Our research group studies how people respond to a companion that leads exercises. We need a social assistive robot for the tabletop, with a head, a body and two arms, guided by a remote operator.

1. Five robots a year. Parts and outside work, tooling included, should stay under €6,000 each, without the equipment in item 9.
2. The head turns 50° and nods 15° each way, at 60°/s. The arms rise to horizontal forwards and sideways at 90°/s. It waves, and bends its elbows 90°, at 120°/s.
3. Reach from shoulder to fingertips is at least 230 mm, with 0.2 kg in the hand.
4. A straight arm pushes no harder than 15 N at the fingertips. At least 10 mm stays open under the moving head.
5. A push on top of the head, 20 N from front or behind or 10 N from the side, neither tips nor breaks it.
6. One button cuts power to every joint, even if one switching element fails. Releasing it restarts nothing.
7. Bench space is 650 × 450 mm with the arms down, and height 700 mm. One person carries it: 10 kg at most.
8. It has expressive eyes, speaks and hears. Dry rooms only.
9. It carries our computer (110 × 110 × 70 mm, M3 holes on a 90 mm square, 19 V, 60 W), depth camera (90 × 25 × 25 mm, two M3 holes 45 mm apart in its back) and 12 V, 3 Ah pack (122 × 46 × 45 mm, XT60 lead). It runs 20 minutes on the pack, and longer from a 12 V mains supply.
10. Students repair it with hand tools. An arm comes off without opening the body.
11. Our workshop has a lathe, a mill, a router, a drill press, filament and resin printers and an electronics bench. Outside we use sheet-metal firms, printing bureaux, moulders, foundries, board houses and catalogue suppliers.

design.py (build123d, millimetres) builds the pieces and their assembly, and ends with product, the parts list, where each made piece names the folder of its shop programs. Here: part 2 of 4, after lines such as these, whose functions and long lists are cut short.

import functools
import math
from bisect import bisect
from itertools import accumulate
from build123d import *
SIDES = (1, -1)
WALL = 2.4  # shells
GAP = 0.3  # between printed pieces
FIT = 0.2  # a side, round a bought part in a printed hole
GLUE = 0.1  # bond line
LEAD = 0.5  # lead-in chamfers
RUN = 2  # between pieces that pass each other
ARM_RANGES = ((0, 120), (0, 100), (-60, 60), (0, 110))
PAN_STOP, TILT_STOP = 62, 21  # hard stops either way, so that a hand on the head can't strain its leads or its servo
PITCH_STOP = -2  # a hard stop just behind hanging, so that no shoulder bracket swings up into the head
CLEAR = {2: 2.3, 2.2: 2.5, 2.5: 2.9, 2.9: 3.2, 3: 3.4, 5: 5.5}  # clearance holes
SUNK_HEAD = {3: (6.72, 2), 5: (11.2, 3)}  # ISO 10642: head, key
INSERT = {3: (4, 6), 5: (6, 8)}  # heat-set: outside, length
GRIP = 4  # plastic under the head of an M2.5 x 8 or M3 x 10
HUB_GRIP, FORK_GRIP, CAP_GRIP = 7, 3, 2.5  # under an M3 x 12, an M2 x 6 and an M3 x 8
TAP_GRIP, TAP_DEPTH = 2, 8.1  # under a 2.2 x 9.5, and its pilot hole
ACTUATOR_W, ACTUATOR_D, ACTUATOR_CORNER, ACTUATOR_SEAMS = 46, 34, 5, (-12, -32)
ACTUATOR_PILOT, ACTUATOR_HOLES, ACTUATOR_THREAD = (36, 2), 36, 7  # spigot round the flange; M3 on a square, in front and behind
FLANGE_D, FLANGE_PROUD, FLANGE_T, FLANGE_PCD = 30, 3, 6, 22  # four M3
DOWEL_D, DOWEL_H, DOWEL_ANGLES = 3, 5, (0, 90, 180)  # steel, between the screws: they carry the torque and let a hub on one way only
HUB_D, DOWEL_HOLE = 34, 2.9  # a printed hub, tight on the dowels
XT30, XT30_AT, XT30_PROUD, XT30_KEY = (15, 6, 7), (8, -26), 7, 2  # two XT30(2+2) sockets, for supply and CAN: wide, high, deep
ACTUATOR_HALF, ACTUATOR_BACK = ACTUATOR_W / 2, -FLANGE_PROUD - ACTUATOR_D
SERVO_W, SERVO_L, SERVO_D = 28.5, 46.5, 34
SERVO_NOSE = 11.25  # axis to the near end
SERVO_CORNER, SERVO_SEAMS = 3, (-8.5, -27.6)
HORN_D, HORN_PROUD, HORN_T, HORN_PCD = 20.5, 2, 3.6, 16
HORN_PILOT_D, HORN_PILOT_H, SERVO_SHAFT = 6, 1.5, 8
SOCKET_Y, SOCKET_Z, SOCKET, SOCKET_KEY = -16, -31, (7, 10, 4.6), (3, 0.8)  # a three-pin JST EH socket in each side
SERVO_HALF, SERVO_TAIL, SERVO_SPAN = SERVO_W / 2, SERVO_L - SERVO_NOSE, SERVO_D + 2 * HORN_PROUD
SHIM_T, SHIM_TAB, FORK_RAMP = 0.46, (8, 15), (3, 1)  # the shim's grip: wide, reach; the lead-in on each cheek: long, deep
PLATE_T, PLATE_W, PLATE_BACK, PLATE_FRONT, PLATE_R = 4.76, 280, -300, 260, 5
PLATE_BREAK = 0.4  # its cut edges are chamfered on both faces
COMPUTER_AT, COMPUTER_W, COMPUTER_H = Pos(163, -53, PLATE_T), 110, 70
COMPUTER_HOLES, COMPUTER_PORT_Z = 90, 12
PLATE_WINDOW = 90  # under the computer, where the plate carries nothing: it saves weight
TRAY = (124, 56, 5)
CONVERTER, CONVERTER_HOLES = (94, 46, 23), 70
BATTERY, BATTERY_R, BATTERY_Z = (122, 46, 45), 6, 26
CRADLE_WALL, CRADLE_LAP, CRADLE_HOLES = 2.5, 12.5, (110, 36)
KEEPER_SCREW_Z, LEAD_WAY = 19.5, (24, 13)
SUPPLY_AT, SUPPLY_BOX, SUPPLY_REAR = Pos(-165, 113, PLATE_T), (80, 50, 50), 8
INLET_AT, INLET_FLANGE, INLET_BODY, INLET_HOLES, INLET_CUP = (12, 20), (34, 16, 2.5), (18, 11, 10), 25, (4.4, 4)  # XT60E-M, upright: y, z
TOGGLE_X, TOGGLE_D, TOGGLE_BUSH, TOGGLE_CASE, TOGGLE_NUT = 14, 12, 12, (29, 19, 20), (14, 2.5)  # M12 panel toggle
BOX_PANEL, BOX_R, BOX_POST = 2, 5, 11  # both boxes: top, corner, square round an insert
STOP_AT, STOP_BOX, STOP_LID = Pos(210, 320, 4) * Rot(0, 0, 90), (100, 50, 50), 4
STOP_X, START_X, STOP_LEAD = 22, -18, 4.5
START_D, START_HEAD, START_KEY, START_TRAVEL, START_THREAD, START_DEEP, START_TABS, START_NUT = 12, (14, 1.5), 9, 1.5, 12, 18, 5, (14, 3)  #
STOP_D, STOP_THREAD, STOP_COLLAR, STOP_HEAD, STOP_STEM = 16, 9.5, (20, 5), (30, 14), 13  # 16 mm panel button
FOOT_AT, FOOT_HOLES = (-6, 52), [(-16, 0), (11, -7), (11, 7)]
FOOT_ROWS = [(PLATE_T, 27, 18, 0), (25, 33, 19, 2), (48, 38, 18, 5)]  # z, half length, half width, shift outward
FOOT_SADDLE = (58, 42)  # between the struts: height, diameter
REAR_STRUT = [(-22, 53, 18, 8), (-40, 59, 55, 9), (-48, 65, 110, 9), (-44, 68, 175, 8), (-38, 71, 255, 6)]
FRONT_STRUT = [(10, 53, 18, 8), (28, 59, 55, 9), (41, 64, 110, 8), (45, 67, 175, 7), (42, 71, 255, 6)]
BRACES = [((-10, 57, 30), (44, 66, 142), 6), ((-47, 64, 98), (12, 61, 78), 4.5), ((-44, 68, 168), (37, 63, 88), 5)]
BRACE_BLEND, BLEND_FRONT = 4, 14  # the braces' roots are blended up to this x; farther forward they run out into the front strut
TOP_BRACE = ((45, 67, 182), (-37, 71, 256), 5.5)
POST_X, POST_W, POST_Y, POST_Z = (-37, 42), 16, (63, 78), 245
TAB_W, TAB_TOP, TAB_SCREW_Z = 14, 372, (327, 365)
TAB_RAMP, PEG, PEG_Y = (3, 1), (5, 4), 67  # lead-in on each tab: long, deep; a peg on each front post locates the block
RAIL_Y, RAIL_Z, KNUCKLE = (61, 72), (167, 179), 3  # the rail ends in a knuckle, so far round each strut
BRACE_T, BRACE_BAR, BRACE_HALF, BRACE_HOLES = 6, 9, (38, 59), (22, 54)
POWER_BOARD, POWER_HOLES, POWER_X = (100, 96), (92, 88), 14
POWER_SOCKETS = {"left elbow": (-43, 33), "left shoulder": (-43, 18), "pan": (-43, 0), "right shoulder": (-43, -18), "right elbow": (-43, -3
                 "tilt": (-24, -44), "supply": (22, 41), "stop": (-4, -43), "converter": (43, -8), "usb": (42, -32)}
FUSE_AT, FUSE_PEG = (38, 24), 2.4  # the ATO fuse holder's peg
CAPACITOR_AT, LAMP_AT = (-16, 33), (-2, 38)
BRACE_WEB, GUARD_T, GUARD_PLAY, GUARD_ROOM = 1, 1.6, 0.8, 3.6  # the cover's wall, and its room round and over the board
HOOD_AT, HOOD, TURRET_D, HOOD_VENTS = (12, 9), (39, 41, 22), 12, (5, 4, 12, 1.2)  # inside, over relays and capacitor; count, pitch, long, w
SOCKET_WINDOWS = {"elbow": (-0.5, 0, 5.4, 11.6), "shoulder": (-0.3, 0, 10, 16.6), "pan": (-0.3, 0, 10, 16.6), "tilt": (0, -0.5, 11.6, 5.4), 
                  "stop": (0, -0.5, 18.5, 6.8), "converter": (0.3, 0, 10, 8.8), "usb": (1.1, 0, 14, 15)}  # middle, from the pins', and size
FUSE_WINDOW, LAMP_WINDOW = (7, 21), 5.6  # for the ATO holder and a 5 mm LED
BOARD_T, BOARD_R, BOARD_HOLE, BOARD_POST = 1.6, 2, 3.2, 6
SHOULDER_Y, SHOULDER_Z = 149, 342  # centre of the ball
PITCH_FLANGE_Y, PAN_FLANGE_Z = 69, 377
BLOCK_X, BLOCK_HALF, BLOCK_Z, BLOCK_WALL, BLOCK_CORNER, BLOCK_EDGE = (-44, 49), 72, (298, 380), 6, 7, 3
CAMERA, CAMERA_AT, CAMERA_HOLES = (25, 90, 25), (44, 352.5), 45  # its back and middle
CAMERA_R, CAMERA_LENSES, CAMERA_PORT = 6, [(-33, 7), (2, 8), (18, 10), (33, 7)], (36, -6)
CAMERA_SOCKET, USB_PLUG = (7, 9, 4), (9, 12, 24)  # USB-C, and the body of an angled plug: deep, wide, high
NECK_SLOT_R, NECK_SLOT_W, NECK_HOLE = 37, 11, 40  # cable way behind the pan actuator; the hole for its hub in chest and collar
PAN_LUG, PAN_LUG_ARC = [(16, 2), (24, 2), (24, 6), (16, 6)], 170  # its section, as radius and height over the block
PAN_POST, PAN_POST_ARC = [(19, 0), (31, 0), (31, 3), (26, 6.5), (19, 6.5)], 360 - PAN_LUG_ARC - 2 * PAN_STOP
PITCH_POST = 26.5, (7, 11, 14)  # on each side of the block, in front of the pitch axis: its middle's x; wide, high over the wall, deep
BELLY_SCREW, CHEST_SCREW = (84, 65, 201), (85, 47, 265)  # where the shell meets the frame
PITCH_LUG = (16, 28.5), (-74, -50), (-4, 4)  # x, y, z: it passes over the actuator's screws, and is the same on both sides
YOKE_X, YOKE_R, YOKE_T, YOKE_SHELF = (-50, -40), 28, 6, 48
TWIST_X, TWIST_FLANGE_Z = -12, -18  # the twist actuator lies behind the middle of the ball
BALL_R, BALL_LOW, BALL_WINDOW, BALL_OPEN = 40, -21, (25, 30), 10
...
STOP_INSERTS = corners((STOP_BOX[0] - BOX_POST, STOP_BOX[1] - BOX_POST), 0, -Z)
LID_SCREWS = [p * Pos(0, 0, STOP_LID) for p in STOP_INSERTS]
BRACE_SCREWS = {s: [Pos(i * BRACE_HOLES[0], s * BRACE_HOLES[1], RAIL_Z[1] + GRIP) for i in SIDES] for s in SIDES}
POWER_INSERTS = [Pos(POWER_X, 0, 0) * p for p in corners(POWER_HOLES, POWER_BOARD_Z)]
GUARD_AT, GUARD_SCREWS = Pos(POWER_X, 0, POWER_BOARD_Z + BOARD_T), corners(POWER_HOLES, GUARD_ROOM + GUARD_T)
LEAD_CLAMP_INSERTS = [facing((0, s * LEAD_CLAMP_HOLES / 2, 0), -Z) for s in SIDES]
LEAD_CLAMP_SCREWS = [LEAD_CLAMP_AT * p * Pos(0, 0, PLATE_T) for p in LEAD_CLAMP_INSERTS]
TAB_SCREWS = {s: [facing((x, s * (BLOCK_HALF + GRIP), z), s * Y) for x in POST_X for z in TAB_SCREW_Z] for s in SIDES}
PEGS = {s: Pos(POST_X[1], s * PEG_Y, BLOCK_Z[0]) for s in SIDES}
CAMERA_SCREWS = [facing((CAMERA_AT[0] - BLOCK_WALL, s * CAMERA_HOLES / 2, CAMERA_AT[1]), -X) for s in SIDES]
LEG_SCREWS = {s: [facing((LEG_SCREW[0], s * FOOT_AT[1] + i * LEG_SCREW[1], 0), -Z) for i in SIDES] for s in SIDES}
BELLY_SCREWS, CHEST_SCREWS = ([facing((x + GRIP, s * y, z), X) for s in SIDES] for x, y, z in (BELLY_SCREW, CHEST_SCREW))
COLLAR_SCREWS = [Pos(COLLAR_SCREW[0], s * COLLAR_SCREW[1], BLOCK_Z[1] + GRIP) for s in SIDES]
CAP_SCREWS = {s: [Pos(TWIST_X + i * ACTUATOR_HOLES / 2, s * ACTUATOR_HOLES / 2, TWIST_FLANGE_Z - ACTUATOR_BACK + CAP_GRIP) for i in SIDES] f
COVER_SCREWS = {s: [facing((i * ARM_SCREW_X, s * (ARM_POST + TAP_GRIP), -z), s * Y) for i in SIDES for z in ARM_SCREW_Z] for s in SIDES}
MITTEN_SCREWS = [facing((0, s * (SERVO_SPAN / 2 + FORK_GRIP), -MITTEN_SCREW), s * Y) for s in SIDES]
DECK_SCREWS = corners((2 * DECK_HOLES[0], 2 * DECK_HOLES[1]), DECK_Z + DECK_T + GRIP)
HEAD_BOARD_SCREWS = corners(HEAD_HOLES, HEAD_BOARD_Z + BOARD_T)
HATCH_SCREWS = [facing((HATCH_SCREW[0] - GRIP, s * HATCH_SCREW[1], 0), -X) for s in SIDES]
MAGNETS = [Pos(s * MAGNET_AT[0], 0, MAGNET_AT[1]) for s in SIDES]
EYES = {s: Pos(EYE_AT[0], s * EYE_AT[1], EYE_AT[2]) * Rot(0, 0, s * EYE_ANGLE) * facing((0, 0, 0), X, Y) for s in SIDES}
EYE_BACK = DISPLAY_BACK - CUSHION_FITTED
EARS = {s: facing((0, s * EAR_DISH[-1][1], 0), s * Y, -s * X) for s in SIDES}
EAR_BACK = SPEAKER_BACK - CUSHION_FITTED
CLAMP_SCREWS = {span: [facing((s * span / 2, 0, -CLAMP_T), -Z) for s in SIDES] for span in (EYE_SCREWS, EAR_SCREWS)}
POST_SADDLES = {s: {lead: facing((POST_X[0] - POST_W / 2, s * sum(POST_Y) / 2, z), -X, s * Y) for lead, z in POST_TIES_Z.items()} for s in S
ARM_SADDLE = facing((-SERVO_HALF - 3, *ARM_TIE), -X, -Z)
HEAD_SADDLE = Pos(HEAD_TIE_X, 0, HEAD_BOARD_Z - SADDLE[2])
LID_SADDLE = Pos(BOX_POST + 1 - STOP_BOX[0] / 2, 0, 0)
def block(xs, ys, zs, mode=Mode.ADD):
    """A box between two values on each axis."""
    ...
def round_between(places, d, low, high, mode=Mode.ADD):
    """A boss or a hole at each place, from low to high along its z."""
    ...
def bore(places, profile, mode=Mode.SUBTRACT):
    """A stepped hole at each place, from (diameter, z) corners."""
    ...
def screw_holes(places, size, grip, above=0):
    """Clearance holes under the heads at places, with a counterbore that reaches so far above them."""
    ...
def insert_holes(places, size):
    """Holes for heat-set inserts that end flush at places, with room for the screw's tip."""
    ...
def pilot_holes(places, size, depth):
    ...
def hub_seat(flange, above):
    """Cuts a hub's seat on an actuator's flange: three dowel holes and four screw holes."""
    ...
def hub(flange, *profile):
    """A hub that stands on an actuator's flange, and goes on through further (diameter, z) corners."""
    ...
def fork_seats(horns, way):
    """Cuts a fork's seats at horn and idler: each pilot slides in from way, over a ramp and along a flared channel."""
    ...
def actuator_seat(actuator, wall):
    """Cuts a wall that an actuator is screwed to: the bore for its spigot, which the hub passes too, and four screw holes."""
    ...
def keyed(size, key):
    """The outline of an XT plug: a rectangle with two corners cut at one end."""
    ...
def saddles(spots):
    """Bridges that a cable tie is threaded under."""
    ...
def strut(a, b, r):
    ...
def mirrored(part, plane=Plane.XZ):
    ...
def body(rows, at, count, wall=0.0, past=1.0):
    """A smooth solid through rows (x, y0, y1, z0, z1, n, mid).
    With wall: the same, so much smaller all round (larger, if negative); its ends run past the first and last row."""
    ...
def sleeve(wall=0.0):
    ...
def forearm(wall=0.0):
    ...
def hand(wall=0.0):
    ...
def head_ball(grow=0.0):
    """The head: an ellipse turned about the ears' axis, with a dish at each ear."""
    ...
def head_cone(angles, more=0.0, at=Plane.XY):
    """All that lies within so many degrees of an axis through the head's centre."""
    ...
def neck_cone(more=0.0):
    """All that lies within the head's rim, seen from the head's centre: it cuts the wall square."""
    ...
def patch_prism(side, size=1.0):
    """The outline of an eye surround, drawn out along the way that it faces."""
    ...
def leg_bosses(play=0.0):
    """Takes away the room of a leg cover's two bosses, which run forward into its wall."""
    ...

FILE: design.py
def make_left_shoulder_cap():
    back, floor = YOKE_X[1] + GAP, TWIST_X + YOKE_SHELF / 2 + GAP

    def ball(wall):
        """A sphere that runs out into the yoke's flange."""
        r, neck = BALL_R - wall, YOKE_R - wall
        blend = Vector(-r * math.cos(math.radians(52)), r * math.sin(math.radians(52)))
        ends = [(back - wall, neck), (back - wall, 0), (r, 0)]
        edges = [Edge.make_three_point_arc((r, 0), (0, r), blend), Edge.make_tangent_arc(blend, (-blend.Y, blend.X), ends[0]),
                 *(Edge.make_line(a, b) for a, b in zip(ends, ends[1:]))]
        return Rot(-90, 0, 0) * Solid.revolve(Face(Wire(edges)), 360, Axis.X)

    def lug(wall):
        """The squared part behind, on the outer side."""
        with BuildPart() as box:
            block((back + wall, TWIST_X), (0, YOKE_SHELF / 2 + GAP + WALL - wall), (-FAR, BALL_LUG_TOP - wall))
            fillet([e for e in box.edges() if e.center().X < TWIST_X and e.center().Y > 0 and e.center().Z > -FAR], BALL_LUG_R - wall)
        return box.part

    outside, inside = [ball(0), lug(0)], [ball(WALL), lug(WALL)]
    with BuildPart() as room:
        add(inside)
        round_between(CAP_SCREWS[1], 9, -CAP_GRIP, BALL_R, Mode.SUBTRACT)
        block((floor, FAR), (-FAR, FAR), (-FAR, BALL_LOW + WALL), Mode.SUBTRACT)
    with BuildPart() as cap:
        add(outside)
        add(room.part, mode=Mode.SUBTRACT)
        block((-FAR, FAR), (-FAR, FAR), (-FAR, BALL_LOW), Mode.SUBTRACT)
        with BuildSketch(Plane.XZ.offset(BALL_OPEN)):  # open toward the body
            with Locations(BALL_WINDOW):
                RectangleRounded(FAR / 4, FAR / 4, 12, align=(Align.MAX, Align.MAX))
        extrude(amount=FAR / 4, mode=Mode.SUBTRACT)
        block((-FAR, TWIST_X), (-FAR, YOKE_SHELF / 2 + GAP), (-FAR, 0), Mode.SUBTRACT)  # it slides in over the shelf, up to its root
        with BuildSketch(Plane.XY.offset(BALL_LOW)):
            with Locations((floor, -BALL_OPEN)):
                Rectangle(BALL_WINDOW[0] - floor, BALL_EAR[1] - BALL_EAR[0] / 2 - BALL_OPEN, align=(Align.MIN, Align.MAX))
            with Locations((floor + BALL_EAR[0] / 2, -BALL_EAR[1])):
                Circle(BALL_EAR[0] / 2)
            make_hull()
            with Locations((floor + BALL_EAR[0] / 2, -BALL_EAR[1])):
                Circle(BALL_EAR_HOLE / 2, mode=Mode.SUBTRACT)
        extrude(amount=WALL)
        rim = cap.edges().filter_by(lambda e: abs((e @ 0.5).length - BALL_R) < GLUE and (e @ 0.5).Y < -BALL_OPEN - WALL and (e @ 0.5).Z > BALL_LOW + WALL)
        fillet(rim, BALL_RIM_R)
        screw_holes(CAP_SCREWS[1], 3, CAP_GRIP, BALL_R)
    return cap.part


def make_right_shoulder_cap():
    return mirrored(make_left_shoulder_cap())


def make_upper_arm_frame():
    shelf, half = SERVO_TAIL - ELBOW + GAP, SERVO_D / 2
    with BuildPart() as frame:
        add(sleeve(ARM_WALL + GAP))
        block((-FAR, FAR), (-FAR, FAR), (-ARM_TOP - 3, -ARM_TOP), Mode.INTERSECT)  # closes the sleeve's top
        neck = ARM_TOP + TWIST_FLANGE_Z
        hub(TWIST_FLANGE, (HUB_D, neck + 1))
        block((-SERVO_HALF - 3, SERVO_HALF + 3), (-half, half), (shelf, -ARM_TOP - 1))
        block((-SERVO_HALF - ARM_CHEEK, 0), (-half, half), (-ARM_SCREW_Z[1] - ARM_POST_D / 2 - 1, -ARM_TOP - 1))  # roots the rear posts
        with BuildSketch(Plane.YZ.offset(SERVO_HALF)) as cheek:  # the elbow servo is screwed to it
            with Locations((0, -ELBOW)):
                Rectangle(2 * half, ELBOW - ARM_TOP - 1, align=(Align.CENTER, Align.MIN))
            fillet(cheek.vertices().group_by(Axis.Y)[0], 4)
        extrude(amount=ARM_CHEEK)
        round_between(COVER_SCREWS[1], ARM_POST_D, -TAP_GRIP - 2 * ARM_POST, -TAP_GRIP)
        block((2 - SERVO_HALF, SERVO_HALF - 2), (3 - half, half - 3), (shelf - 1, -ARM_TOP - 3), Mode.SUBTRACT)
        with BuildSketch(Plane.YZ):  # through walls and posts: a hex key reaches the hub's screws from either side, and the arm comes off in one
            with Locations((0, -KEY_WINDOW[1])):
                RectangleRounded(KEY_WINDOW[0], KEY_WINDOW[2] - KEY_WINDOW[1], 2, align=(Align.CENTER, Align.MAX))
        extrude(amount=FAR, both=True, mode=Mode.SUBTRACT)
        saddles([ARM_SADDLE])
        hub_seat(TWIST_FLANGE, neck + 4)
        screw_holes(side_screws(ELBOW_SERVO, 1), 2.5, GRIP, ARM_CHEEK)
        pilot_holes(sunk(COVER_SCREWS[1] + COVER_SCREWS[-1], TAP_GRIP), 2.2, TAP_DEPTH)
    return frame.part


def half_sleeve():
    """The +y half of the upper arm's sleeve, before its lower end is shaped."""
    with BuildPart() as room:
        add(sleeve(ARM_WALL))
        round_between(COVER_SCREWS[1], ARM_POST_D + 2, -TAP_GRIP, 10, Mode.SUBTRACT)
    with BuildPart() as cover:
        add(sleeve())
        block((-FAR, FAR), (GAP / 2, FAR), (-FAR, 0), Mode.INTERSECT)
        add(room.part, mode=Mode.SUBTRACT)
        with BuildSketch(Plane.XZ):  # the forearm swings here
            Polygon(*ARM_SWING, align=None)
        extrude(amount=ARM_MOUTH, both=True, mode=Mode.SUBTRACT)
        with BuildSketch(Plane.XZ):
            Polygon(*ARM_SWING, align=None)
            with Locations((ARM_LIP, 0)):
                Rectangle(FAR, FAR, align=(Align.MIN, Align.MAX), mode=Mode.INTERSECT)
        extrude(amount=FAR, both=True, mode=Mode.SUBTRACT)
        round_between([facing((0, 0, -ELBOW), Y)], ELBOW_EYE, 0, FAR, Mode.SUBTRACT)
        with BuildSketch(Plane.YZ):  # the elbow servo's socket shows behind
            with Locations((0, -ARM_REAR_WINDOW[1])):
                RectangleRounded(2 * ARM_REAR_WINDOW[0], ARM_REAR_WINDOW[2] - ARM_REAR_WINDOW[1], 4, align=(Align.CENTER, Align.MAX))
        extrude(amount=-FAR, mode=Mode.SUBTRACT)
        round_between(COVER_SCREWS[1], ARM_POST_D + 2 * GAP, -2 * TAP_GRIP, -TAP_GRIP, Mode.SUBTRACT)  # flat seats on the frame's posts
        screw_holes(COVER_SCREWS[1], 2.2, TAP_GRIP, 10)
    return cover.part


def tongue_cut(half_axes, back):
    """What is cut off a cover's lower end to leave a tongue round the elbow."""
    with BuildSketch(Plane.XZ) as end:
        with Locations((back, -ARM_END)):
            Rectangle(FAR, FAR, align=(Align.MIN, Align.MAX))
        with Locations((0, -ELBOW)):
            Ellipse(*half_axes, mode=Mode.SUBTRACT)
        fillet(end.vertices().group_by(Axis.Y)[-1].filter_by(lambda v: 0 < v.X < ARM_MOUTH), 2)
    return end.sketch


def make_left_outer_arm_cover():
    half, end = half_sleeve(), tongue_cut(OUTER_TONGUE, -FAR / 2)
    with BuildPart() as cover:
        add(half)
        extrude(end, amount=FAR, both=True, mode=Mode.SUBTRACT)
        with BuildSketch(Plane.XZ):
            Polygon(*OUTER_HEM, (OUTER_HEM[1][0], OUTER_HEM[0][1]), align=None)
        extrude(amount=FAR, both=True, mode=Mode.SUBTRACT)
    return cover.part


def make_right_inner_arm_cover():
    back, front, top = ARM_SCALLOP
    half, end = half_sleeve(), tongue_cut(INNER_TONGUE, front - 4)
    with BuildPart() as cover:
        add(half)
        extrude(end, amount=FAR, both=True, mode=Mode.SUBTRACT)
        with BuildSketch(Plane.XZ):
            with Locations((back, -top)):
                SlotOverall(FAR / 4, front - back, rotation=90, align=(Align.MAX, Align.MAX))
        extrude(amount=FAR, both=True, mode=Mode.SUBTRACT)
        with BuildSketch(Plane.YZ):
            Polygon(*ARM_HEM, (ARM_HEM[-1][0], -FAR), (0, -FAR), align=None)
        extrude(amount=FAR, both=True, mode=Mode.SUBTRACT)
        with BuildSketch(Plane.YZ.offset((back + front) / 2)):
            Polygon(*SPUR_HEM, (SPUR_HEM[0][0], SPUR_HEM[-1][1]), align=None)
        extrude(amount=FAR, dir=-X, mode=Mode.SUBTRACT)
    return cover.part


def make_right_outer_arm_cover():
    return mirrored(make_left_outer_arm_cover())


def make_left_inner_arm_cover():
    return mirrored(make_right_inner_arm_cover())


def make_forearm():
    inside = SERVO_SPAN / 2
    with BuildPart() as room:
        add(forearm(WALL))
        block((-FAR, FAR), (-FAR, FAR), (-FAR, -FORK_END), Mode.INTERSECT)
    with BuildPart() as arm:
        add(forearm())
        add(room.part, mode=Mode.SUBTRACT)
        with BuildSketch(Plane.XZ.offset(-inside)):  # room for the servo from straight to fully bent
            for bend in ARM_RANGES[3]:
                with Locations(Location((0, 0), -bend)):
                    with Locations((-SERVO_HALF - 2, 0)):
                        Rectangle(SERVO_HALF + 2 + FORK_ROOM, FAR / 4, align=(Align.MIN, Align.MIN))
            Rectangle(FAR / 4, FAR / 4, align=(Align.MIN, Align.MIN))
        extrude(amount=SERVO_SPAN + SHIM_T, mode=Mode.SUBTRACT)
        block((-inside, inside), (-inside, inside), (-FORK_END - 1, 0), Mode.SUBTRACT)
        block((-inside, inside), (-inside - SHIM_T, 0), (-FORK_ROOM, 0), Mode.SUBTRACT)
        block((-FAR, -FORK_R - 1), (-FAR, HEEL_NOTCH[0]), (HEEL_NOTCH[1], FAR), Mode.SUBTRACT)
        with BuildSketch(Plane.XZ) as sides:  # two cheeks and a heel are left
            Rectangle(FAR, 2 * FORK_ROOT + 2, align=(Align.CENTER, Align.CENTER))
            with Locations((HEEL_X, 0)):
                heel = Rectangle(FAR, FAR, align=(Align.MAX, Align.CENTER), mode=Mode.PRIVATE)
            add(heel & (Circle(HEEL_R, mode=Mode.PRIVATE) + Rectangle(FAR, FAR, align=(Align.CENTER, Align.MAX), mode=Mode.PRIVATE)), mode=Mode.SUBTRACT)
            Circle(FORK_R, mode=Mode.SUBTRACT)
            Polygon((-FORK_R, 0), (-FORK_R + 3, -FORK_ROOT - 1), (2 * FORK_R + 4, -FORK_ROOT - 1), (FORK_R, 0), align=None, mode=Mode.SUBTRACT)
        extrude(amount=FAR, both=True, mode=Mode.SUBTRACT)
        with BuildSketch(Plane.YZ.offset(HEEL_X + 1)):  # the heel's corners are rounded
            with Locations((0, FORK_ROOT - HEEL_CORNER)):
                Rectangle(FAR, FAR, align=(Align.CENTER, Align.MIN))
                RectangleRounded(2 * inside + 6, 2 * HEEL_CORNER + 1, HEEL_CORNER, mode=Mode.SUBTRACT)
        extrude(amount=-FAR, mode=Mode.SUBTRACT)
        fork_seats(FORK_HORNS, Z)
        screw_holes(MITTEN_SCREWS, 2.9, FORK_GRIP, 12)
    return arm.part


def make_left_mitten():
    wrist, spigot = FOREARM[-1][0], FOREARM[-1][1] - WALL - 1
    inside = SERVO_SPAN / 2 - GLUE
    with BuildPart() as mitten:
        add(hand())
        add(body([(s, y0, y1, x0, x1, 2.2, (x0 + x1) / 2) for s, x0, x1, y0, y1 in THUMB], HANGING, 10))
        fillet(mitten.edges(Select.NEW), THUMB_BLEND)
        with BuildPart() as cuff:
            Cylinder(CUFF_D / 2, CUFF_H, align=DOWN)
            fillet(cuff.edges().filter_by(GeomType.CIRCLE).group_by(Axis.Z)[0], CUFF_H / 2)
            fillet(cuff.edges().filter_by(GeomType.CIRCLE).group_by(Axis.Z)[-1], 2)
        bore([Pos()], [(2 * spigot, 0), (2 * spigot, 3), (2 * spigot - 2, 4)], Mode.ADD)
        for s in SIDES:  # two tongues reach up to the screws
            block((-MITTEN_TAB[0] / 2, MITTEN_TAB[0] / 2), (s * (inside - MITTEN_TAB[1]), s * inside), (0, wrist - MITTEN_SCREW + 5))
        add(hand(WALL), mode=Mode.SUBTRACT)
        round_between([Pos()], 18, -CUFF_H, 5, Mode.SUBTRACT)  # lets the powder out
        pilot_holes([Pos(0, 0, wrist) * p for p in sunk(MITTEN_SCREWS, FORK_GRIP + GLUE)], 2.9, MITTEN_TAB[1] + GLUE)
    return mitten.part


def make_right_mitten():
    return mirrored(make_left_mitten())


# ================================================================ head

REARWARD = Plane((0, 0, 0), x_dir=Z, z_dir=-X)


def make_face_shell():
    shelf = DECK_Z + DECK_T - HEAD_Z
    mic = facing((MIC_X, 0, SMILE[2]), X)
    with BuildPart() as ledges:
        add([patch_prism(s, 1 + PATCH_LEDGE) for s in SIDES])
        add(head_ball(-WALL - PATCH_T), mode=Mode.SUBTRACT)
    with BuildPart() as recesses:
        add([patch_prism(s, 1 + GAP / 50) for s in SIDES])
        add(head_ball(-PATCH_T - GLUE), mode=Mode.SUBTRACT)
    with BuildPart() as smile:
        with BuildSketch(Plane.YZ):
            SlotArc(Edge.make_three_point_arc((-SMILE[0], SMILE[1]), (0, SMILE[2]), (SMILE[0], SMILE[1])), 2)
        extrude(amount=HEAD_HALF)
        add(head_ball(-0.8), mode=Mode.SUBTRACT)
    with BuildPart() as lugs:  # they stand inside the rear shell and the crown
        for s in SIDES:
            block((HATCH_SCREW[0], HATCH_SCREW[0] + 9), (s * (HATCH_SCREW[1] - 6), s * HEAD_R), (-6, 6))
            block((s * (MAGNET_AT[0] - 6), s * HEAD_R), (-6, 6), (MAGNET_AT[1] - 6, MAGNET_AT[1]))
        add(head_ball(-WALL - GAP), mode=Mode.INTERSECT)
    with BuildPart() as bead:
        add(neck_cone(BEAD_W))
        add(head_ball(-BEAD_T), mode=Mode.SUBTRACT)
        fillet(bead.edges(Select.NEW), BEAD_R - LEAD)
    with BuildPart() as room:
        add(head_ball(-WALL))
        add(bead.part, mode=Mode.SUBTRACT)
        add(ledges.part, mode=Mode.SUBTRACT)
        for s in SIDES:  # shelves that lie on the head frame, each on two gussets
            block((-DECK_HALF[0], DECK_HALF[0]), (s * (DECK_HOLES[1] - 7), s * HEAD_HALF), (shelf, shelf + GRIP), Mode.SUBTRACT)
            for x in (-DECK_HALF[0] + 1, DECK_HALF[0] - 1 - WALL):
                with BuildSketch(Plane.YZ.offset(x)):
                    Polygon((s * (DECK_HALF[1] + 3), shelf + 1), (s * HEAD_HALF, shelf + 1), (s * HEAD_HALF, shelf - HEAD_R / 2), align=None)
                extrude(amount=WALL, dir=X, mode=Mode.SUBTRACT)
            block((HATCH_SCREW[0] + 1, HATCH_SCREW[0] + 8), (s * (HATCH_SCREW[1] + 12), s * HEAD_R), (-5, 5), Mode.SUBTRACT)
            block((s * (MAGNET_AT[0] + 12), s * HEAD_R), (-5, 5), (MAGNET_AT[1] - 5, MAGNET_AT[1] - 1), Mode.SUBTRACT)
        round_between([mic], MIC_D + 4, -MIC_H - 1, HEAD_R / 4, Mode.SUBTRACT)
    with BuildPart() as shell:
        add(head_ball())
        add(room.part, mode=Mode.SUBTRACT)
        add(neck_cone(), mode=Mode.SUBTRACT)
        fillet(shell.edges(Select.NEW), BEAD_R)
        add([head_cone(CROWN_SEAM), head_cone((HATCH_ANGLE, HATCH_ANGLE), at=REARWARD)], mode=Mode.SUBTRACT)
        add(lugs.part)
        add(recesses.part, mode=Mode.SUBTRACT)
        add([patch_prism(s, 1 - PATCH_LEDGE) for s in SIDES], mode=Mode.SUBTRACT)
        add(smile.part, mode=Mode.SUBTRACT)
        round_between(EARS.values(), EAR_HOLE, -2 * WALL, WALL, Mode.SUBTRACT)
        bore([mic], [(MIC_D + 2 * FIT + 2 * LEAD, -MIC_H - 1), (MIC_D + 2 * FIT, -MIC_H - 1 + LEAD), (MIC_D + 2 * FIT, 0),
                     (MIC_FELT + 0.6, 0), (MIC_FELT + 0.6, 0.5), (1.6, 0.5), (1.6, HEAD_R / 4)])
        screw_holes([Pos(0, 0, -HEAD_Z) * p for p in DECK_SCREWS], 3, GRIP)
        insert_holes(sunk(HATCH_SCREWS, GRIP), 3)
        round_between(MAGNETS, MAGNET[0] + 2 * FIT, -MAGNET[1], 1, Mode.SUBTRACT)
    return shell.part


def make_crown():
    with BuildPart() as crown:
        add(head_ball())
        add(head_ball(-WALL), mode=Mode.SUBTRACT)
        add(head_cone(CROWN_SEAM, -GAP / 2), mode=Mode.INTERSECT)
        with BuildPart():
            round_between(MAGNETS, MAGNET[0] + 4, 0, HEAD_R / 2)
            add(head_ball(-WALL / 2), mode=Mode.INTERSECT)
        round_between(MAGNETS, MAGNET[0] + 2 * FIT, -1, MAGNET[1], Mode.SUBTRACT)
    return crown.part


def make_brow_band():
    with BuildPart() as band:
        add(head_ball(BAND_T))
        add(head_ball(GLUE), mode=Mode.SUBTRACT)
        add(head_cone(BAND_LOW), mode=Mode.INTERSECT)
        add(head_cone(BAND_TOP), mode=Mode.SUBTRACT)
    return band.part


def make_rear_shell():
    with BuildPart() as room:
        add(head_ball(-WALL))
        round_between(HATCH_SCREWS, 10, -GRIP, HEAD_R / 4, Mode.SUBTRACT)
    with BuildPart() as shell:
        add(head_ball())
        add(room.part, mode=Mode.SUBTRACT)
        add(head_cone((HATCH_ANGLE, HATCH_ANGLE), -GAP, REARWARD), mode=Mode.INTERSECT)
        screw_holes(HATCH_SCREWS, 3, GRIP, HEAD_R / 4)
    return shell.part


def make_left_eye_surround():
    eye, screws = EYES[1], [EYES[1] * Pos(0, 0, EYE_BACK) * p for p in sunk(CLAMP_SCREWS[EYE_SCREWS], CLAMP_T)]
    pocket = DISPLAY_D + 2 * GAP
    with BuildPart() as room:
        add(head_ball(-PATCH_T))
        bore([eye], [(pocket + 5, EYE_BACK), (pocket + 5, 4), (2 * EYE_BORE[-1][0] + 2, 16), (2 * EYE_BORE[-1][0] + 2, 30)])
        round_between(screws, 7, -30, 0, Mode.SUBTRACT)
    with BuildPart() as surround:
        add(head_ball())
        add(patch_prism(1), mode=Mode.INTERSECT)
        add(room.part, mode=Mode.SUBTRACT)
        bore([eye], [(pocket + 2 * LEAD, EYE_BACK), (pocket, EYE_BACK + LEAD), (pocket, -EYE_LIP),
                     (2 * EYE_BORE[0][0], -EYE_LIP), *((2 * r, z) for r, z in EYE_BORE)])
        fillet(surround.faces().sort_by(SortBy.AREA)[-1].inner_wires()[0].edges(), EYE_BLEND)
        pilot_holes(screws, 2.2, TAP_DEPTH)
    return surround.part


def make_right_eye_surround():
    return mirrored(make_left_eye_surround())

def make_ear_disc():
    spigot, pocket, top = EAR_HOLE / 2 - GAP, SPEAKER_D / 2 + GAP, EAR[-1][1]
    with BuildPart() as ear:
        with BuildSketch(Plane.XZ):
            Polygon((0, top), (0, top - 2), (SPEAKER_D / 2 - SPEAKER_RIM, top - 2), (SPEAKER_D / 2 - SPEAKER_RIM, -WALL), (pocket, -WALL), (pocket, EAR_BACK),
                    (spigot - LEAD, EAR_BACK), (spigot, EAR_BACK + LEAD), (spigot, 0), *EAR, align=None)
        revolve(axis=Axis.Z)
        with BuildSketch():
            for k, length in enumerate(EAR_SLOTS):
                with Locations((0, (k - len(EAR_SLOTS) // 2) * EAR_PITCH)):
                    SlotOverall(length, EAR_SLOT_W)
        extrude(amount=top, mode=Mode.SUBTRACT)
        pilot_holes([Pos(0, 0, EAR_BACK) * p for p in sunk(CLAMP_SCREWS[EAR_SCREWS], CLAMP_T)], 2.2, TAP_DEPTH)
    return ear.part


def clamp_ring(outside, inside, span):
    """A flat ring with two ears, which lies under z = 0."""
    with BuildPart() as clamp:
        with BuildSketch():
            Circle(outside / 2)
            SlotCenterToCenter(span, 8)
            Circle(inside / 2, mode=Mode.SUBTRACT)
        extrude(amount=-CLAMP_T)
        screw_holes(CLAMP_SCREWS[span], 2.2, CLAMP_T)
    return clamp.part


def make_display_clamp():
    return clamp_ring(DISPLAY_D + 4, DISPLAY_RING[1], EYE_SCREWS)


def make_speaker_clamp():
    return clamp_ring(SPEAKER_D + 5, SPEAKER_RING[1], EAR_SCREWS)


def cushion(outside, inside):
    with BuildPart() as foam:
        with BuildSketch():
            Circle(outside / 2)
            Circle(inside / 2, mode=Mode.SUBTRACT)
        extrude(amount=CUSHION_T)
    return foam.part


def make_display_cushion():
    return cushion(*DISPLAY_RING)


def make_speaker_cushion():
    return cushion(*SPEAKER_RING)


def make_eye_pane():
    with BuildPart() as pane:
        Cylinder(DISPLAY_D / 2, PANE_T, align=UP)
    return pane.part


# ================================================================ neck

def behind_tilt(angle, radius):
    """x and z of a point so far from the tilt axis, and so many degrees behind upright."""
    return TILT_X - radius * math.sin(math.radians(angle)), TILT_Z + radius * math.cos(math.radians(angle))


def pan_stop(outline, middle, arc):
    """A part of a ring over the shoulder block, so many degrees long."""
    with BuildSketch(Plane(Pos(0, 0, BLOCK_Z[1]) * Rot(0, 0, middle - arc / 2) * Rot(90, 0, 0))) as end:
        Polygon(*outline, align=None)
    revolve(end.sketch, Axis.Z, arc)


def make_neck_yoke():
    half, face, root = SERVO_D / 2 - 2, TILT_X - SERVO_HALF, NECK_Z[0] + 1
    back, reach = face - ARM_CHEEK, NOD_R - NOD_BAR / 2 - RUN
    with BuildPart() as yoke:
        with Locations((0, 0, NECK_Z[0])):
            Cylinder(NECK_R, NECK_Z[1] - NECK_Z[0], align=UP)
        fillet(yoke.edges().filter_by(GeomType.CIRCLE), 1)
        with Locations((0, 0, NECK_Z[0] + NECK_FLOOR)):
            Cylinder(NECK_R - WALL, NECK_Z[1] - NECK_Z[0], align=UP, mode=Mode.SUBTRACT)
        hub(PAN_SERVO, (HUB_D, root - PAN_FLANGE_Z))
        pan_stop(PAN_LUG, 180, PAN_LUG_ARC)
        for s in SIDES:
            block(BACK_POSTS[0], [s * y for y in BACK_POSTS[1]], (root, DECK_Z))
        with Locations(TILT_AXIS * Rot(0, -TILT_STOP, 0) * Pos(0, 0, DECK_Z - TILT_Z)):  # the deck lands flat on them
            Box(FAR, FAR, FAR, align=UP, mode=Mode.SUBTRACT)
        top = TILT_Z + SERVO_TAIL - SERVO_CORNER - 1
        block((back, face), (-half, half), (root, top))  # the tilt servo is screwed to this cheek
        block((back, TILT_X), (-FIN_T / 2, FIN_T / 2), (root, TILT_Z - SERVO_NOSE - FIT))  # and stands on this ledge meanwhile
        with BuildSketch(Plane.XZ):  # a fin stiffens the cheek, and ends in the beak that stops a bow
            Polygon((back, root), (back, top + RUN), behind_tilt(*BEAK_TOP), behind_tilt(NOD_ANGLE, NOD_R + NOD_BAR / 2 - 1), behind_tilt(NOD_ANGLE, reach),
                    (TILT_X - reach, TILT_Z), (TILT_X - reach, root), align=None)
        extrude(amount=FIN_T / 2, both=True)
        hub_seat(PAN_SERVO, NECK_Z[1] - PAN_FLANGE_Z)
        screw_holes(side_screws(TILT_SERVO, -1), 2.5, GRIP, ARM_CHEEK - GRIP + GLUE)
        socket = (TILT_SERVO * EH_SOCKETS[-1]).position
        with BuildSketch(Plane.YZ.offset(back)):  # a notch for the servo's plug
            with Locations((socket.Y + SOCKET[2] / 2 + RUN, socket.Z)):
                RectangleRounded(half, SOCKET[1] + RUN, 2, align=(Align.MAX, Align.CENTER))
        extrude(amount=ARM_CHEEK, mode=Mode.SUBTRACT)
        d = NECK_SLOT_W + 2  # the head's leads
        bore([Pos(-NECK_SLOT_R, 0, NECK_Z[0])], [(d + 2, 0), (d, 1), (d, NECK_FLOOR - 1), (d + 2, NECK_FLOOR)])
    return yoke.part


def make_head_frame():
    with BuildSketch() as bar:
        with Locations(Location(behind_tilt(NOD_ANGLE + TILT_STOP, NOD_R), NOD_ANGLE + TILT_STOP)):
            Rectangle(NOD_BAR, NOD_BAR, align=(Align.MAX, Align.CENTER))
    with BuildPart() as frame:
        with BuildSketch(Plane.XY.offset(DECK_Z)) as deck:
            ends = [(DECK_HALF[0], HEAD_BOARD[1] / 2 + 2), (DECK_HOLES[0] + 6, DECK_HALF[1]),
                    (-DECK_HOLES[0] - 6, DECK_HALF[1]), (-DECK_HALF[0], HEAD_BOARD[1] / 2 + 2)]
            Polygon(*ends, *[(-x, -y) for x, y in ends], align=None)
            fillet(deck.vertices(), 4)
            with GridLocations(0, 2 * (SERVO_SPAN / 2 + FORK_T + 15), 1, 2):
                RectangleRounded(DECK_HALF[0], 18, 5, mode=Mode.SUBTRACT)
            with Locations((sum(FIN_SLOT) / 2, 0)):
                RectangleRounded(FIN_SLOT[1] - FIN_SLOT[0], FIN_T + 2 * RUN, 2, mode=Mode.SUBTRACT)
        extrude(amount=DECK_T)
        with BuildSketch(Plane.XZ.offset(SERVO_SPAN / 2 + SHIM_T), Plane.XZ.offset(-SERVO_SPAN / 2 - FORK_T)):  # the fork
            with Locations((TILT_X, TILT_Z)):
                Circle(FORK_R)
            with Locations((FORK_BACK, DECK_Z)):
                Rectangle(DECK_HALF[0] - FORK_BACK, 1, align=Align.MIN)
            add(bar.sketch)
            make_hull()
            with Locations(FORK_WINDOW[0]):
                Circle(FORK_WINDOW[1] / 2, mode=Mode.SUBTRACT)
        extrude(amount=FORK_T)
        extrude(Plane.XZ * bar.sketch, amount=SERVO_SPAN / 2 + FORK_T / 2, both=True)
        tail = HEAD_TIE_X - SADDLE[0] / 2  # takes the pull of the USB lead off its plug
        block((tail, 1 - DECK_HALF[0]), (-6, 6), (DECK_Z, DECK_Z + DECK_T))
        block((tail, tail + SADDLE[0]), (-6, 6), (DECK_Z, HEAD_SADDLE.position.Z))
        saddles([HEAD_SADDLE])
        deck_inserts, board_inserts = sunk(DECK_SCREWS, GRIP), sunk(HEAD_BOARD_SCREWS, BOARD_T)
        round_between(deck_inserts + board_inserts, 9, -9, 0)
        insert_holes(deck_inserts + board_inserts, 3)
        fork_seats([TILT_AXIS * horn for horn in FORK_HORNS], -Z)
    return frame.part


def make_fork_shim():
    pilot = HORN_PILOT_D + 2 * FIT
    with BuildPart() as shim:
        with BuildSketch():
            Circle(HORN_D / 2)
            Rectangle(SHIM_TAB[1], SHIM_TAB[0], align=(Align.MIN, Align.CENTER))
            Circle(pilot / 2, mode=Mode.SUBTRACT)
            Rectangle(HORN_D, pilot, align=(Align.MAX, Align.CENTER), mode=Mode.SUBTRACT)  # it slides in over the idler's pilot
            with PolarLocations(HORN_PCD / 2, 4, 45):
                Circle(CLEAR[2] / 2, mode=Mode.SUBTRACT)
        extrude(amount=SHIM_T)
    return shim.part


# ================================================================ frame

def leg_inserts(side):
    """Where a leg frame's M3 inserts end: under the waist brace, and behind belly and chest."""
    return sunk([*BRACE_SCREWS[side], BELLY_SCREWS[SIDES.index(side)], CHEST_SCREWS[SIDES.index(side)]], GRIP)


def make_left_leg_frame():
    with BuildPart() as frame:
        for z, half_length, half_width, shift in FOOT_ROWS:
            with BuildSketch(Plane.XY.offset(z)):
                with Locations((FOOT_AT[0], FOOT_AT[1] + shift)):
                    Ellipse(half_length, half_width)
        loft()
        round_between([facing((FOOT_AT[0], 0, FOOT_SADDLE[0]), Y)], FOOT_SADDLE[1], 0, FAR, Mode.SUBTRACT)
        for nodes in (REAR_STRUT, FRONT_STRUT):
            for x, y, z, r in nodes:
                with BuildSketch(Plane.XY.offset(z)):
                    with Locations((x, y)):
                        Circle(r)
            loft()
        for a, b, r in BRACES:
            add(strut(a, b, r))
            fillet([e for e in frame.edges(Select.NEW) if e.center().X < BLEND_FRONT], BRACE_BLEND)
        add(strut(*TOP_BRACE))
        with BuildSketch(Plane.XY.offset(POST_Z)):  # posts under the shoulder block
            with Locations(*[(x, sum(POST_Y) / 2) for x in POST_X]):
                RectangleRounded(POST_W, POST_Y[1] - POST_Y[0], 3)
        extrude(amount=BLOCK_Z[0] - POST_Z)
        with BuildSketch(Plane.XZ.offset(-POST_Y[1])):  # tabs that go up its side
            with Locations(*[(x, BLOCK_Z[0] - TAB_W) for x in POST_X]):
                RectangleRounded(TAB_W, TAB_TOP - BLOCK_Z[0] + TAB_W, 4, align=(Align.CENTER, Align.MIN))
        extrude(amount=POST_Y[1] - BLOCK_HALF - FIT)
        with BuildSketch(Plane.YZ):  # they guide the block in
            with Locations((BLOCK_HALF + FIT, TAB_TOP)):
                Polygon((0, 0), (0, -TAB_RAMP[0]), (TAB_RAMP[1], 0), align=None)
        extrude(amount=FAR, both=True, mode=Mode.SUBTRACT)
        bore([PEGS[1]], [(PEG[0], 0), (PEG[0], PEG[1] - 1), (PEG[0] - 2, PEG[1])], Mode.ADD)
        with BuildSketch(Plane.XY.offset(RAIL_Z[0])):  # waist rail, with two lugs for the brace
            with Locations((0, sum(RAIL_Y) / 2)):
                Rectangle(FRONT_STRUT[3][0] - REAR_STRUT[3][0], RAIL_Y[1] - RAIL_Y[0])
            with Locations(*[(s * BRACE_HOLES[0], BRACE_HOLES[1] - 6) for s in SIDES]):
                RectangleRounded(12, RAIL_Y[1] - BRACE_HOLES[1] + 4, 5, align=(Align.CENTER, Align.MIN))
        extrude(amount=RAIL_Z[1] - RAIL_Z[0])
        with BuildPart() as knuckles:
            for x, y, _, r in (REAR_STRUT[3], FRONT_STRUT[3]):
                round_between([Pos(x, y)], 2 * (r + KNUCKLE), *RAIL_Z)
            fillet(knuckles.edges().filter_by(GeomType.CIRCLE), KNUCKLE - 1)
        belly, chest = leg_inserts(1)[2:]
        round_between([belly], 11, FRONT_STRUT[3][0] - BELLY_SCREW[0], 0)  # stand-offs for the shells
        round_between([chest], 11, -18, 0)
        add(strut((POST_X[1], sum(POST_Y) / 2, CHEST_SCREW[2]), chest.position - X * 12, 5.4))
        saddles(POST_SADDLES[1].values())
        insert_holes(leg_inserts(1), 3)
        insert_holes(sunk(FOOT_SCREWS[1], PLATE_T), 5)
        screw_holes(TAB_SCREWS[1], 3, GRIP, GRIP)
        leg_bosses(2 * GAP)  # the leg cover's bosses slide in here
    return frame.part


def make_right_leg_frame():
    return mirrored(make_left_leg_frame())


def make_waist_brace():
    length, width = (2 * half for half in BRACE_HALF)
    with BuildPart() as brace:
        with BuildSketch(Plane.XY.offset(RAIL_Z[1])):
            RectangleRounded(length, width, 6)
            with BuildSketch(mode=Mode.SUBTRACT) as windows:
                Rectangle(length - 2 * BRACE_BAR, width - 2 * BRACE_BAR - 4)
                for s in SIDES:
                    Rectangle(FAR, BRACE_BAR - 2, rotation=s * math.degrees(math.atan2(width, length)), mode=Mode.SUBTRACT)
                fillet(windows.vertices(), 2)
            with Locations((BRACE_HALF[0] - BRACE_BAR, 0)):  # a frame in front carries the board's far end
                nose = POWER_X + POWER_BOARD[0] / 2 + 1 - BRACE_HALF[0]
                RectangleRounded(nose + BRACE_BAR, POWER_BOARD[1] + 2, 5, align=(Align.MIN, Align.CENTER))
                with Locations((BRACE_BAR, 0)):
                    RectangleRounded(nose - BRACE_BAR / 2, POWER_HOLES[1] - BRACE_BAR - 1, 2, align=(Align.MIN, Align.CENTER), mode=Mode.SUBTRACT)
            with Locations((COMB_X, 0)):  # a comb behind: the leads from the base are pressed into it
                RectangleRounded(2 * (-COMB_X - BRACE_HALF[0]) + 2, width - 16, 3)
            for y, d in COMB.values():
                with Locations((COMB_X, y)):
                    Circle(d / 2 + GLUE, mode=Mode.SUBTRACT)
                    Rectangle(FAR / 8, 0.75 * d, align=(Align.MAX, Align.CENTER), mode=Mode.SUBTRACT)
        extrude(amount=BRACE_T)
        with BuildSketch(Plane.XY.offset(RAIL_Z[1])):  # the web under the board's pins
            with Locations((POWER_X, 0)):
                RectangleRounded(*POWER_BOARD, 5)
        extrude(amount=BRACE_WEB)
        round_between(POWER_INSERTS, 9, -BOARD_POST - 1, 0)
        insert_holes(POWER_INSERTS, 3)
        screw_holes(BRACE_SCREWS[1] + BRACE_SCREWS[-1], 3, GRIP, GRIP)
    return brace.part


def make_board_cover():  # the board's top is z = 0
    def form(wall, mode):
        """The room over the board, or the outside, so much larger."""
        skirt = Plane.XY.offset(GAP - BOARD_T - BOARD_POST)
        with BuildSketch(skirt) as tray:
            RectangleRounded(*(size + 2 * (GUARD_PLAY + wall) for size in POWER_BOARD), BOARD_R + GUARD_PLAY + wall)
        extrude(tray.sketch, amount=GUARD_ROOM + wall - skirt.origin.Z, mode=mode)
        with BuildSketch() as hood:
            with Locations(HOOD_AT):
                RectangleRounded(HOOD[0] + 2 * wall, HOOD[1] + 2 * wall, BOARD_R + wall)
            with Locations(CAPACITOR_AT):
                Circle(TURRET_D / 2 + wall)
        extrude(hood.sketch, amount=HOOD[2] + wall, mode=mode)

    with BuildPart() as cover:
        form(GUARD_T, Mode.ADD)
        form(0, Mode.SUBTRACT)
        with BuildSketch(Plane.XY.offset(GUARD_ROOM)):
            for name, (x, y) in POWER_SOCKETS.items():
                dx, dy, *size = SOCKET_WINDOWS[name.split()[-1]]
                with Locations((x + dx, y + dy)):
                    Rectangle(*size)
            with Locations(FUSE_AT):
                Rectangle(*FUSE_WINDOW)
            with Locations(LAMP_AT):
                Circle(LAMP_WINDOW / 2)
        extrude(amount=GUARD_T, mode=Mode.SUBTRACT)
        with BuildSketch(Plane.YZ.offset(HOOD_AT[0] + HOOD[0] / 2)):  # the vents look forward, into the belly
            with Locations((0, (HOOD[2] + GUARD_ROOM + GUARD_T) / 2)):
                with GridLocations(HOOD_VENTS[1], 0, HOOD_VENTS[0], 1):
                    SlotOverall(*HOOD_VENTS[2:], rotation=90)
        extrude(amount=GUARD_T, mode=Mode.SUBTRACT)
        chamfer(cover.faces().sort_by(Axis.Z)[0].inner_wires()[0].edges(), LEAD)
        round_between(GUARD_SCREWS, 7, -GUARD_ROOM - GUARD_T, 0)  # the same screws hold the board, through these
        screw_holes(GUARD_SCREWS, 3, GUARD_ROOM + GUARD_T)
    return cover.part


def block_inserts():
    return sunk(TAB_SCREWS[1] + TAB_SCREWS[-1] + COLLAR_SCREWS, GRIP)


def make_shoulder_block():
    servos, inside, under = [*PITCH_SERVO.values(), PAN_SERVO], BLOCK_HALF - BLOCK_WALL, BLOCK_Z[1] - BLOCK_WALL
    with BuildPart() as box:
        block(BLOCK_X, (-BLOCK_HALF, BLOCK_HALF), BLOCK_Z)
        chamfer(box.edges().filter_by(Axis.Y).group_by(Axis.Z)[-1], BLOCK_CORNER)
        fillet([e for e in box.edges() if abs(e.center().Y) > inside and e.center().Z > under], BLOCK_EDGE)
        chamfer(box.edges().filter_by(Axis.X).group_by(Axis.Z)[0], 2 * LEAD)
        block((-FAR, CAMERA_AT[0] - BLOCK_WALL), (1 - POST_Y[0], POST_Y[0] - 1), (0, under), Mode.SUBTRACT)  # open behind and below
        block((BLOCK_X[0] + TAB_W, BLOCK_X[1] - TAB_W), (-inside, inside), (0, under), Mode.SUBTRACT)  # corner columns are left for the inserts
        with BuildSketch(Plane.YZ.offset(CAMERA_AT[0])):  # the camera's seat
            with Locations((0, CAMERA_AT[1])):
                RectangleRounded(CAMERA[1] + 2 * GAP, CAMERA[2] + 2 * GAP, CAMERA_R + GAP)
        extrude(amount=FAR / 8, mode=Mode.SUBTRACT)
        with BuildSketch(Plane.YZ.offset(CAMERA_AT[0] - BLOCK_WALL)):
            with Locations((0, BLOCK_Z[0] + 8)):
                with GridLocations(inside - 8, 0, 2, 1):
                    RectangleRounded(inside - 16, 24, 6, align=(Align.CENTER, Align.MIN))
        extrude(amount=FAR / 8, mode=Mode.SUBTRACT)
        round_between(COLLAR_SCREWS, 9, -GRIP - 10, -GRIP)
        pan_stop(PAN_POST, 0, PAN_POST_ARC)
        x, (wide, high, deep) = PITCH_POST
        posts = [Pos(0, s * (BLOCK_HALF + (high - 1) / 2), SHOULDER_Z) * Rot(0, -PITCH_STOP, 0) * Pos(x, 0, PITCH_LUG[2][0]) for s in SIDES]
        with Locations(*posts):  # each bracket's lug lands flat on one
            Box(wide, high + 1, deep, align=DOWN)
        for servo in servos:
            actuator_seat(servo, BLOCK_WALL)
        with BuildSketch(Plane.XY.offset(under - 1)):  # the arc that the head's leads sweep as the neck pans, open behind
            SlotArc(Edge.make_circle(NECK_SLOT_R, start_angle=180 - PAN_STOP, end_angle=180 + PAN_STOP), NECK_SLOT_W)
            with Locations((-NECK_SLOT_R / 2, 0)):
                Rectangle(FAR, 2 * NECK_SLOT_R * math.sin(math.radians(PAN_STOP)) + NECK_SLOT_W, align=(Align.MAX, Align.CENTER))
            Circle(NECK_SLOT_R - NECK_SLOT_W / 2, mode=Mode.SUBTRACT)
        extrude(amount=BLOCK_WALL + 2, mode=Mode.SUBTRACT)
        screw_holes(CAMERA_SCREWS, 3, BLOCK_WALL)
        with Locations((CAMERA_AT[0] - BLOCK_WALL, CAMERA_PORT[0], CAMERA_AT[1] + CAMERA_PORT[1] + USB_PLUG[1] / 2)):  # for the camera's angled plug
            Box(FAR / 8, USB_PLUG[1] + 2, USB_PLUG[2] + 2, align=(Align.MIN, Align.CENTER, Align.MAX), mode=Mode.SUBTRACT)
        bore(PEGS.values(), [(PEG[0] + 2 * FIT + 2 * LEAD, 0), (PEG[0] + 2 * FIT, LEAD), (PEG[0] + 2 * FIT, PEG[1] + 1)])
        insert_holes(block_inserts(), 3)
    return box.part


# ================================================================ base

PLATE_HOLES = {5: FOOT_SCREWS[1] + FOOT_SCREWS[-1],
               3: LEG_SCREWS[1] + LEG_SCREWS[-1] + COMPUTER_SCREWS + CRADLE_SCREWS + CONVERTER_SCREWS + SUPPLY_SCREWS + LEAD_CLAMP_SCREWS}


def make_base_plate():
    with BuildPart() as plate:
        with BuildSketch():
            with Locations((PLATE_BACK, 0)):
                RectangleRounded(PLATE_FRONT - PLATE_BACK, PLATE_W, PLATE_R, align=(Align.MIN, Align.CENTER))
            with Locations((COMPUTER_AT.position.X, COMPUTER_AT.position.Y)):
                Circle(PLATE_WINDOW / 2, mode=Mode.SUBTRACT)
        extrude(amount=PLATE_T)
        chamfer(plate.edges().filter_by(Plane.XY), PLATE_BREAK)
        for size, holes in PLATE_HOLES.items():  # countersunk from below
            with Locations(*holes):
                CounterSinkHole(CLEAR[size] / 2, SUNK_HEAD[size][0] / 2, PLATE_T, 90)
    return plate.part


def make_battery_tray():
    with BuildPart() as tray:
        with BuildSketch():
            RectangleRounded(*TRAY[:2], 3)
            with GridLocations(*CRADLE_HOLES, 2, 2):
                Circle(CLEAR[3] / 2, mode=Mode.SUBTRACT)
            RectangleRounded(CONVERTER[0] + 1, CONVERTER[1] + 1, 3, mode=Mode.SUBTRACT)  # the converter lies on the plate, which cools it
        extrude(amount=TRAY[2])
        chamfer(tray.faces().sort_by(Axis.Z)[-1].outer_wire().edges(), LEAD)
    return tray.part


CRADLE_END = BATTERY[0] / 2 + GAP
KEEPER_SCREWS = [facing((CRADLE_END + CRADLE_WALL, s * CRADLE_HOLES[1] / 2, KEEPER_SCREW_Z), X) for s in SIDES]
CRADLE_INSERTS = [facing((CRADLE_HOLES[0] / 2, s * CRADLE_HOLES[1] / 2, TRAY[2]), -Z) for s in SIDES] + sunk(KEEPER_SCREWS, CRADLE_WALL)


def cradle_outline(window, window_z):
    """A hoop's or a keeper's section at the battery's end, with a window, and a way for the converter's leads."""
    with BuildSketch(Plane.YZ.offset(CRADLE_END)) as outline:
        with Locations((0, TRAY[2])):
            Rectangle(BATTERY[1] + 2 * (GAP + CRADLE_WALL), BATTERY_Z + BATTERY[2] + 2 * GAP + CRADLE_WALL - TRAY[2], align=(Align.CENTER, Align.MIN))
            fillet(outline.vertices().group_by(Axis.Y)[-1], BATTERY_R + CRADLE_WALL)
            Rectangle(*LEAD_WAY, align=(Align.CENTER, Align.MIN), mode=Mode.SUBTRACT)
        with Locations((0, window_z)):
            RectangleRounded(*window, BATTERY_R, align=(Align.CENTER, Align.MIN), mode=Mode.SUBTRACT)
    return outline.sketch


def make_battery_cradle():
    outline = cradle_outline((BATTERY[1] + 2 * GAP, BATTERY[2] + 2 * GAP), BATTERY_Z)
    with BuildPart() as cradle:
        extrude(outline, amount=CRADLE_LAP, dir=-X)
        insert_holes(CRADLE_INSERTS, 3)
    return cradle.part


def make_battery_keeper():  # with the rear one off, the battery slides out
    outline = cradle_outline((BATTERY[1] - 16, BATTERY[2] - 16), BATTERY_Z + 8)
    with BuildPart() as keeper:
        extrude(outline, amount=CRADLE_WALL, dir=X)
        screw_holes(KEEPER_SCREWS, 3, CRADLE_WALL)
    return keeper.part


def open_box(size, inserts, rear=WALL):
    """A box that is open below, with a post for each insert off its middle line."""
    with BuildPart() as box:
        with BuildSketch():
            RectangleRounded(*size[:2], BOX_R)
        extrude(amount=size[2])
        chamfer(box.edges().group_by(Axis.Z)[-1], 1)
        with BuildSketch():
            with Locations(((rear - WALL) / 2, 0)):
                RectangleRounded(size[0] - rear - WALL, size[1] - 2 * WALL, BOX_R - WALL)
            with Locations(*[(p.position.X, p.position.Y) for p in inserts if p.position.Y]):
                RectangleRounded(BOX_POST, BOX_POST, 2, mode=Mode.SUBTRACT)
        extrude(amount=size[2] - BOX_PANEL, mode=Mode.SUBTRACT)
        insert_holes(inserts, 3)
    return box.part


def inlet_inserts():
    return [inlet * p for inlet in INLETS.values() for p in sunk(INLET_SCREWS, INLET_FLANGE[2])]


def make_supply_box():
    blank, lead = open_box(SUPPLY_BOX, SUPPLY_INSERTS, SUPPLY_REAR), COMB["supply"][1]
    with BuildPart() as box:
        add(blank)
        round_between([TOGGLE], TOGGLE_D + 2 * FIT, 0, BOX_PANEL, Mode.SUBTRACT)
        with Locations(*INLETS.values()):
            Box(INLET_BODY[0] + 2 * FIT, INLET_BODY[1] + 2 * FIT, SUPPLY_REAR, align=DOWN, mode=Mode.SUBTRACT)
        round_between(inlet_inserts(), INSERT[3][0], -SUPPLY_REAR, 0, Mode.SUBTRACT)  # the inserts' holes run through the wall
        with BuildSketch(Plane.YZ):  # the lead to the board leaves here
            RectangleRounded(lead + 1, 2 * (lead + 1), 2)
        extrude(amount=SUPPLY_BOX[0], mode=Mode.SUBTRACT)
    return box.part


def make_stop_box():
    blank = open_box(STOP_BOX, STOP_INSERTS)
    with BuildPart() as box:
        add(blank)
        for x, d in ((STOP_X, STOP_D), (START_X, START_D)):
            round_between([Pos(x, 0, STOP_BOX[2])], d + FIT, -BOX_PANEL, 0, Mode.SUBTRACT)
        with BuildSketch(Plane.YZ):  # the lead leaves here
            SlotCenterToCenter(2 * SADDLE[2] + BUNDLE, STOP_LEAD + 2 * GAP, rotation=90)
        extrude(amount=-STOP_BOX[0], mode=Mode.SUBTRACT)
    return box.part


def make_stop_box_lid():
    with BuildPart() as lid:
        with BuildSketch():
            RectangleRounded(*STOP_BOX[:2], BOX_R)
        extrude(amount=-STOP_LID)
        chamfer(lid.edges().group_by(Axis.Z)[0], LEAD)
        saddles([LID_SADDLE])
        with Locations(*LID_SCREWS):
            CounterSinkHole(CLEAR[3] / 2, SUNK_HEAD[3][0] / 2, STOP_LID, 90)
    return lid.part


def make_lead_clamp():
    with BuildPart() as clamp:
        with BuildSketch():
            RectangleRounded(*LEAD_CLAMP[:2], 3)
        extrude(amount=LEAD_CLAMP[2])
        chamfer(clamp.edges().group_by(Axis.Z)[-1], LEAD)
        with BuildSketch(Plane.YZ):  # the lead's way, open to the plate
            SlotOverall(2 * (STOP_LEAD + LEAD), STOP_LEAD + 2 * GAP, rotation=90)
        extrude(amount=LEAD_CLAMP[0], both=True, mode=Mode.SUBTRACT)
        fillet([e for e in clamp.edges(Select.NEW) if e.center().Z > GAP], 1.5)  # both mouths
        ribs = [facing((x, 0, STOP_LEAD - LEAD_SQUEEZE + LEAD_RIB_W / 2), Y) for x in LEAD_RIBS]
        round_between(ribs, LEAD_RIB_W, -STOP_LEAD, STOP_LEAD)
        insert_holes(LEAD_CLAMP_INSERTS, 3)
    return clamp.part


def bare_board(size, holes):
    with BuildPart() as board:
        with BuildSketch():
            RectangleRounded(*size, BOARD_R)
            with GridLocations(*holes, 2, 2):
                Circle(BOARD_HOLE / 2, mode=Mode.SUBTRACT)
        extrude(amount=BOARD_T)
    return board.part


def make_power_board():
    blank = bare_board(POWER_BOARD, POWER_HOLES)
    with BuildPart() as board:
        add(blank)
        with Locations((*FUSE_AT, BOARD_T)):
            Hole(FUSE_PEG / 2)
    return board.part


def make_head_board():
    return bare_board(HEAD_BOARD, HEAD_HOLES)


# ================================================================ bought units

ACTUATOR_TAPS = sunk(case_screws(Pos()), GRIP) + corners((ACTUATOR_HOLES, ACTUATOR_HOLES), ACTUATOR_BACK, -Z)
FLANGE_TAPS = sunk(hub_screws(Pos()), HUB_GRIP)
SERVO_TAPS = sunk(side_screws(Pos(), 1) + side_screws(Pos(), -1), GRIP)
HORN_FACES = [Pos(), facing((0, 0, -SERVO_SPAN), -Z, X)]  # horn, idler

COMPUTER_TAPS = corners((COMPUTER_HOLES, COMPUTER_HOLES), 0, -Z)
CONVERTER_TAPS = [facing((s * CONVERTER_HOLES / 2, 0, 0), -Z) for s in SIDES]
CAMERA_TAPS = [facing((0, s * CAMERA_HOLES / 2, 0), -X) for s in SIDES]


def make_servo_case():
    socket = keyed(XT30, XT30_KEY)
    with BuildPart() as case:
        with Locations((0, 0, -FLANGE_PROUD)):
            Box(ACTUATOR_W, ACTUATOR_W, ACTUATOR_D, align=DOWN)
        chamfer(case.edges().filter_by(Axis.Z), ACTUATOR_CORNER)
        chamfer(case.edges().group_by(Axis.Z)[0], 1)
        with BuildSketch(*[Plane.XY.offset(z) for z in ACTUATOR_SEAMS]):  # gear housing, motor housing and the driver's cover
            Rectangle(FAR / 4, FAR / 4)
            RectangleRounded(ACTUATOR_W - 0.6, ACTUATOR_W - 0.6, 2 * ACTUATOR_CORNER, mode=Mode.SUBTRACT)
        extrude(amount=0.4, mode=Mode.SUBTRACT)
        d, high = ACTUATOR_PILOT
        bore([Pos(0, 0, -FLANGE_PROUD)], [(d, 0), (d, high - LEAD), (d - 2 * LEAD, high)], Mode.ADD)
        round_between([Pos()], FLANGE_D + GLUE, -FLANGE_T - 2 - GLUE, 0, Mode.SUBTRACT)
        round_between(ACTUATOR_TAPS, 3, -ACTUATOR_THREAD, 0, Mode.SUBTRACT)
        for place in XT30_SOCKETS.values():
            extrude(place * socket, amount=XT30[2], mode=Mode.SUBTRACT)
    return case.part


def make_servo_horn():
    with BuildPart() as flange:
        Cylinder(FLANGE_D / 2, FLANGE_T + 2, align=DOWN)
        bore(dowels(Pos()), [(DOWEL_D, 0), (DOWEL_D, DOWEL_H - LEAD), (DOWEL_D - 2 * LEAD, DOWEL_H)], Mode.ADD)
        round_between(FLANGE_TAPS, 3, -FLANGE_T, 0, Mode.SUBTRACT)
    return flange.part
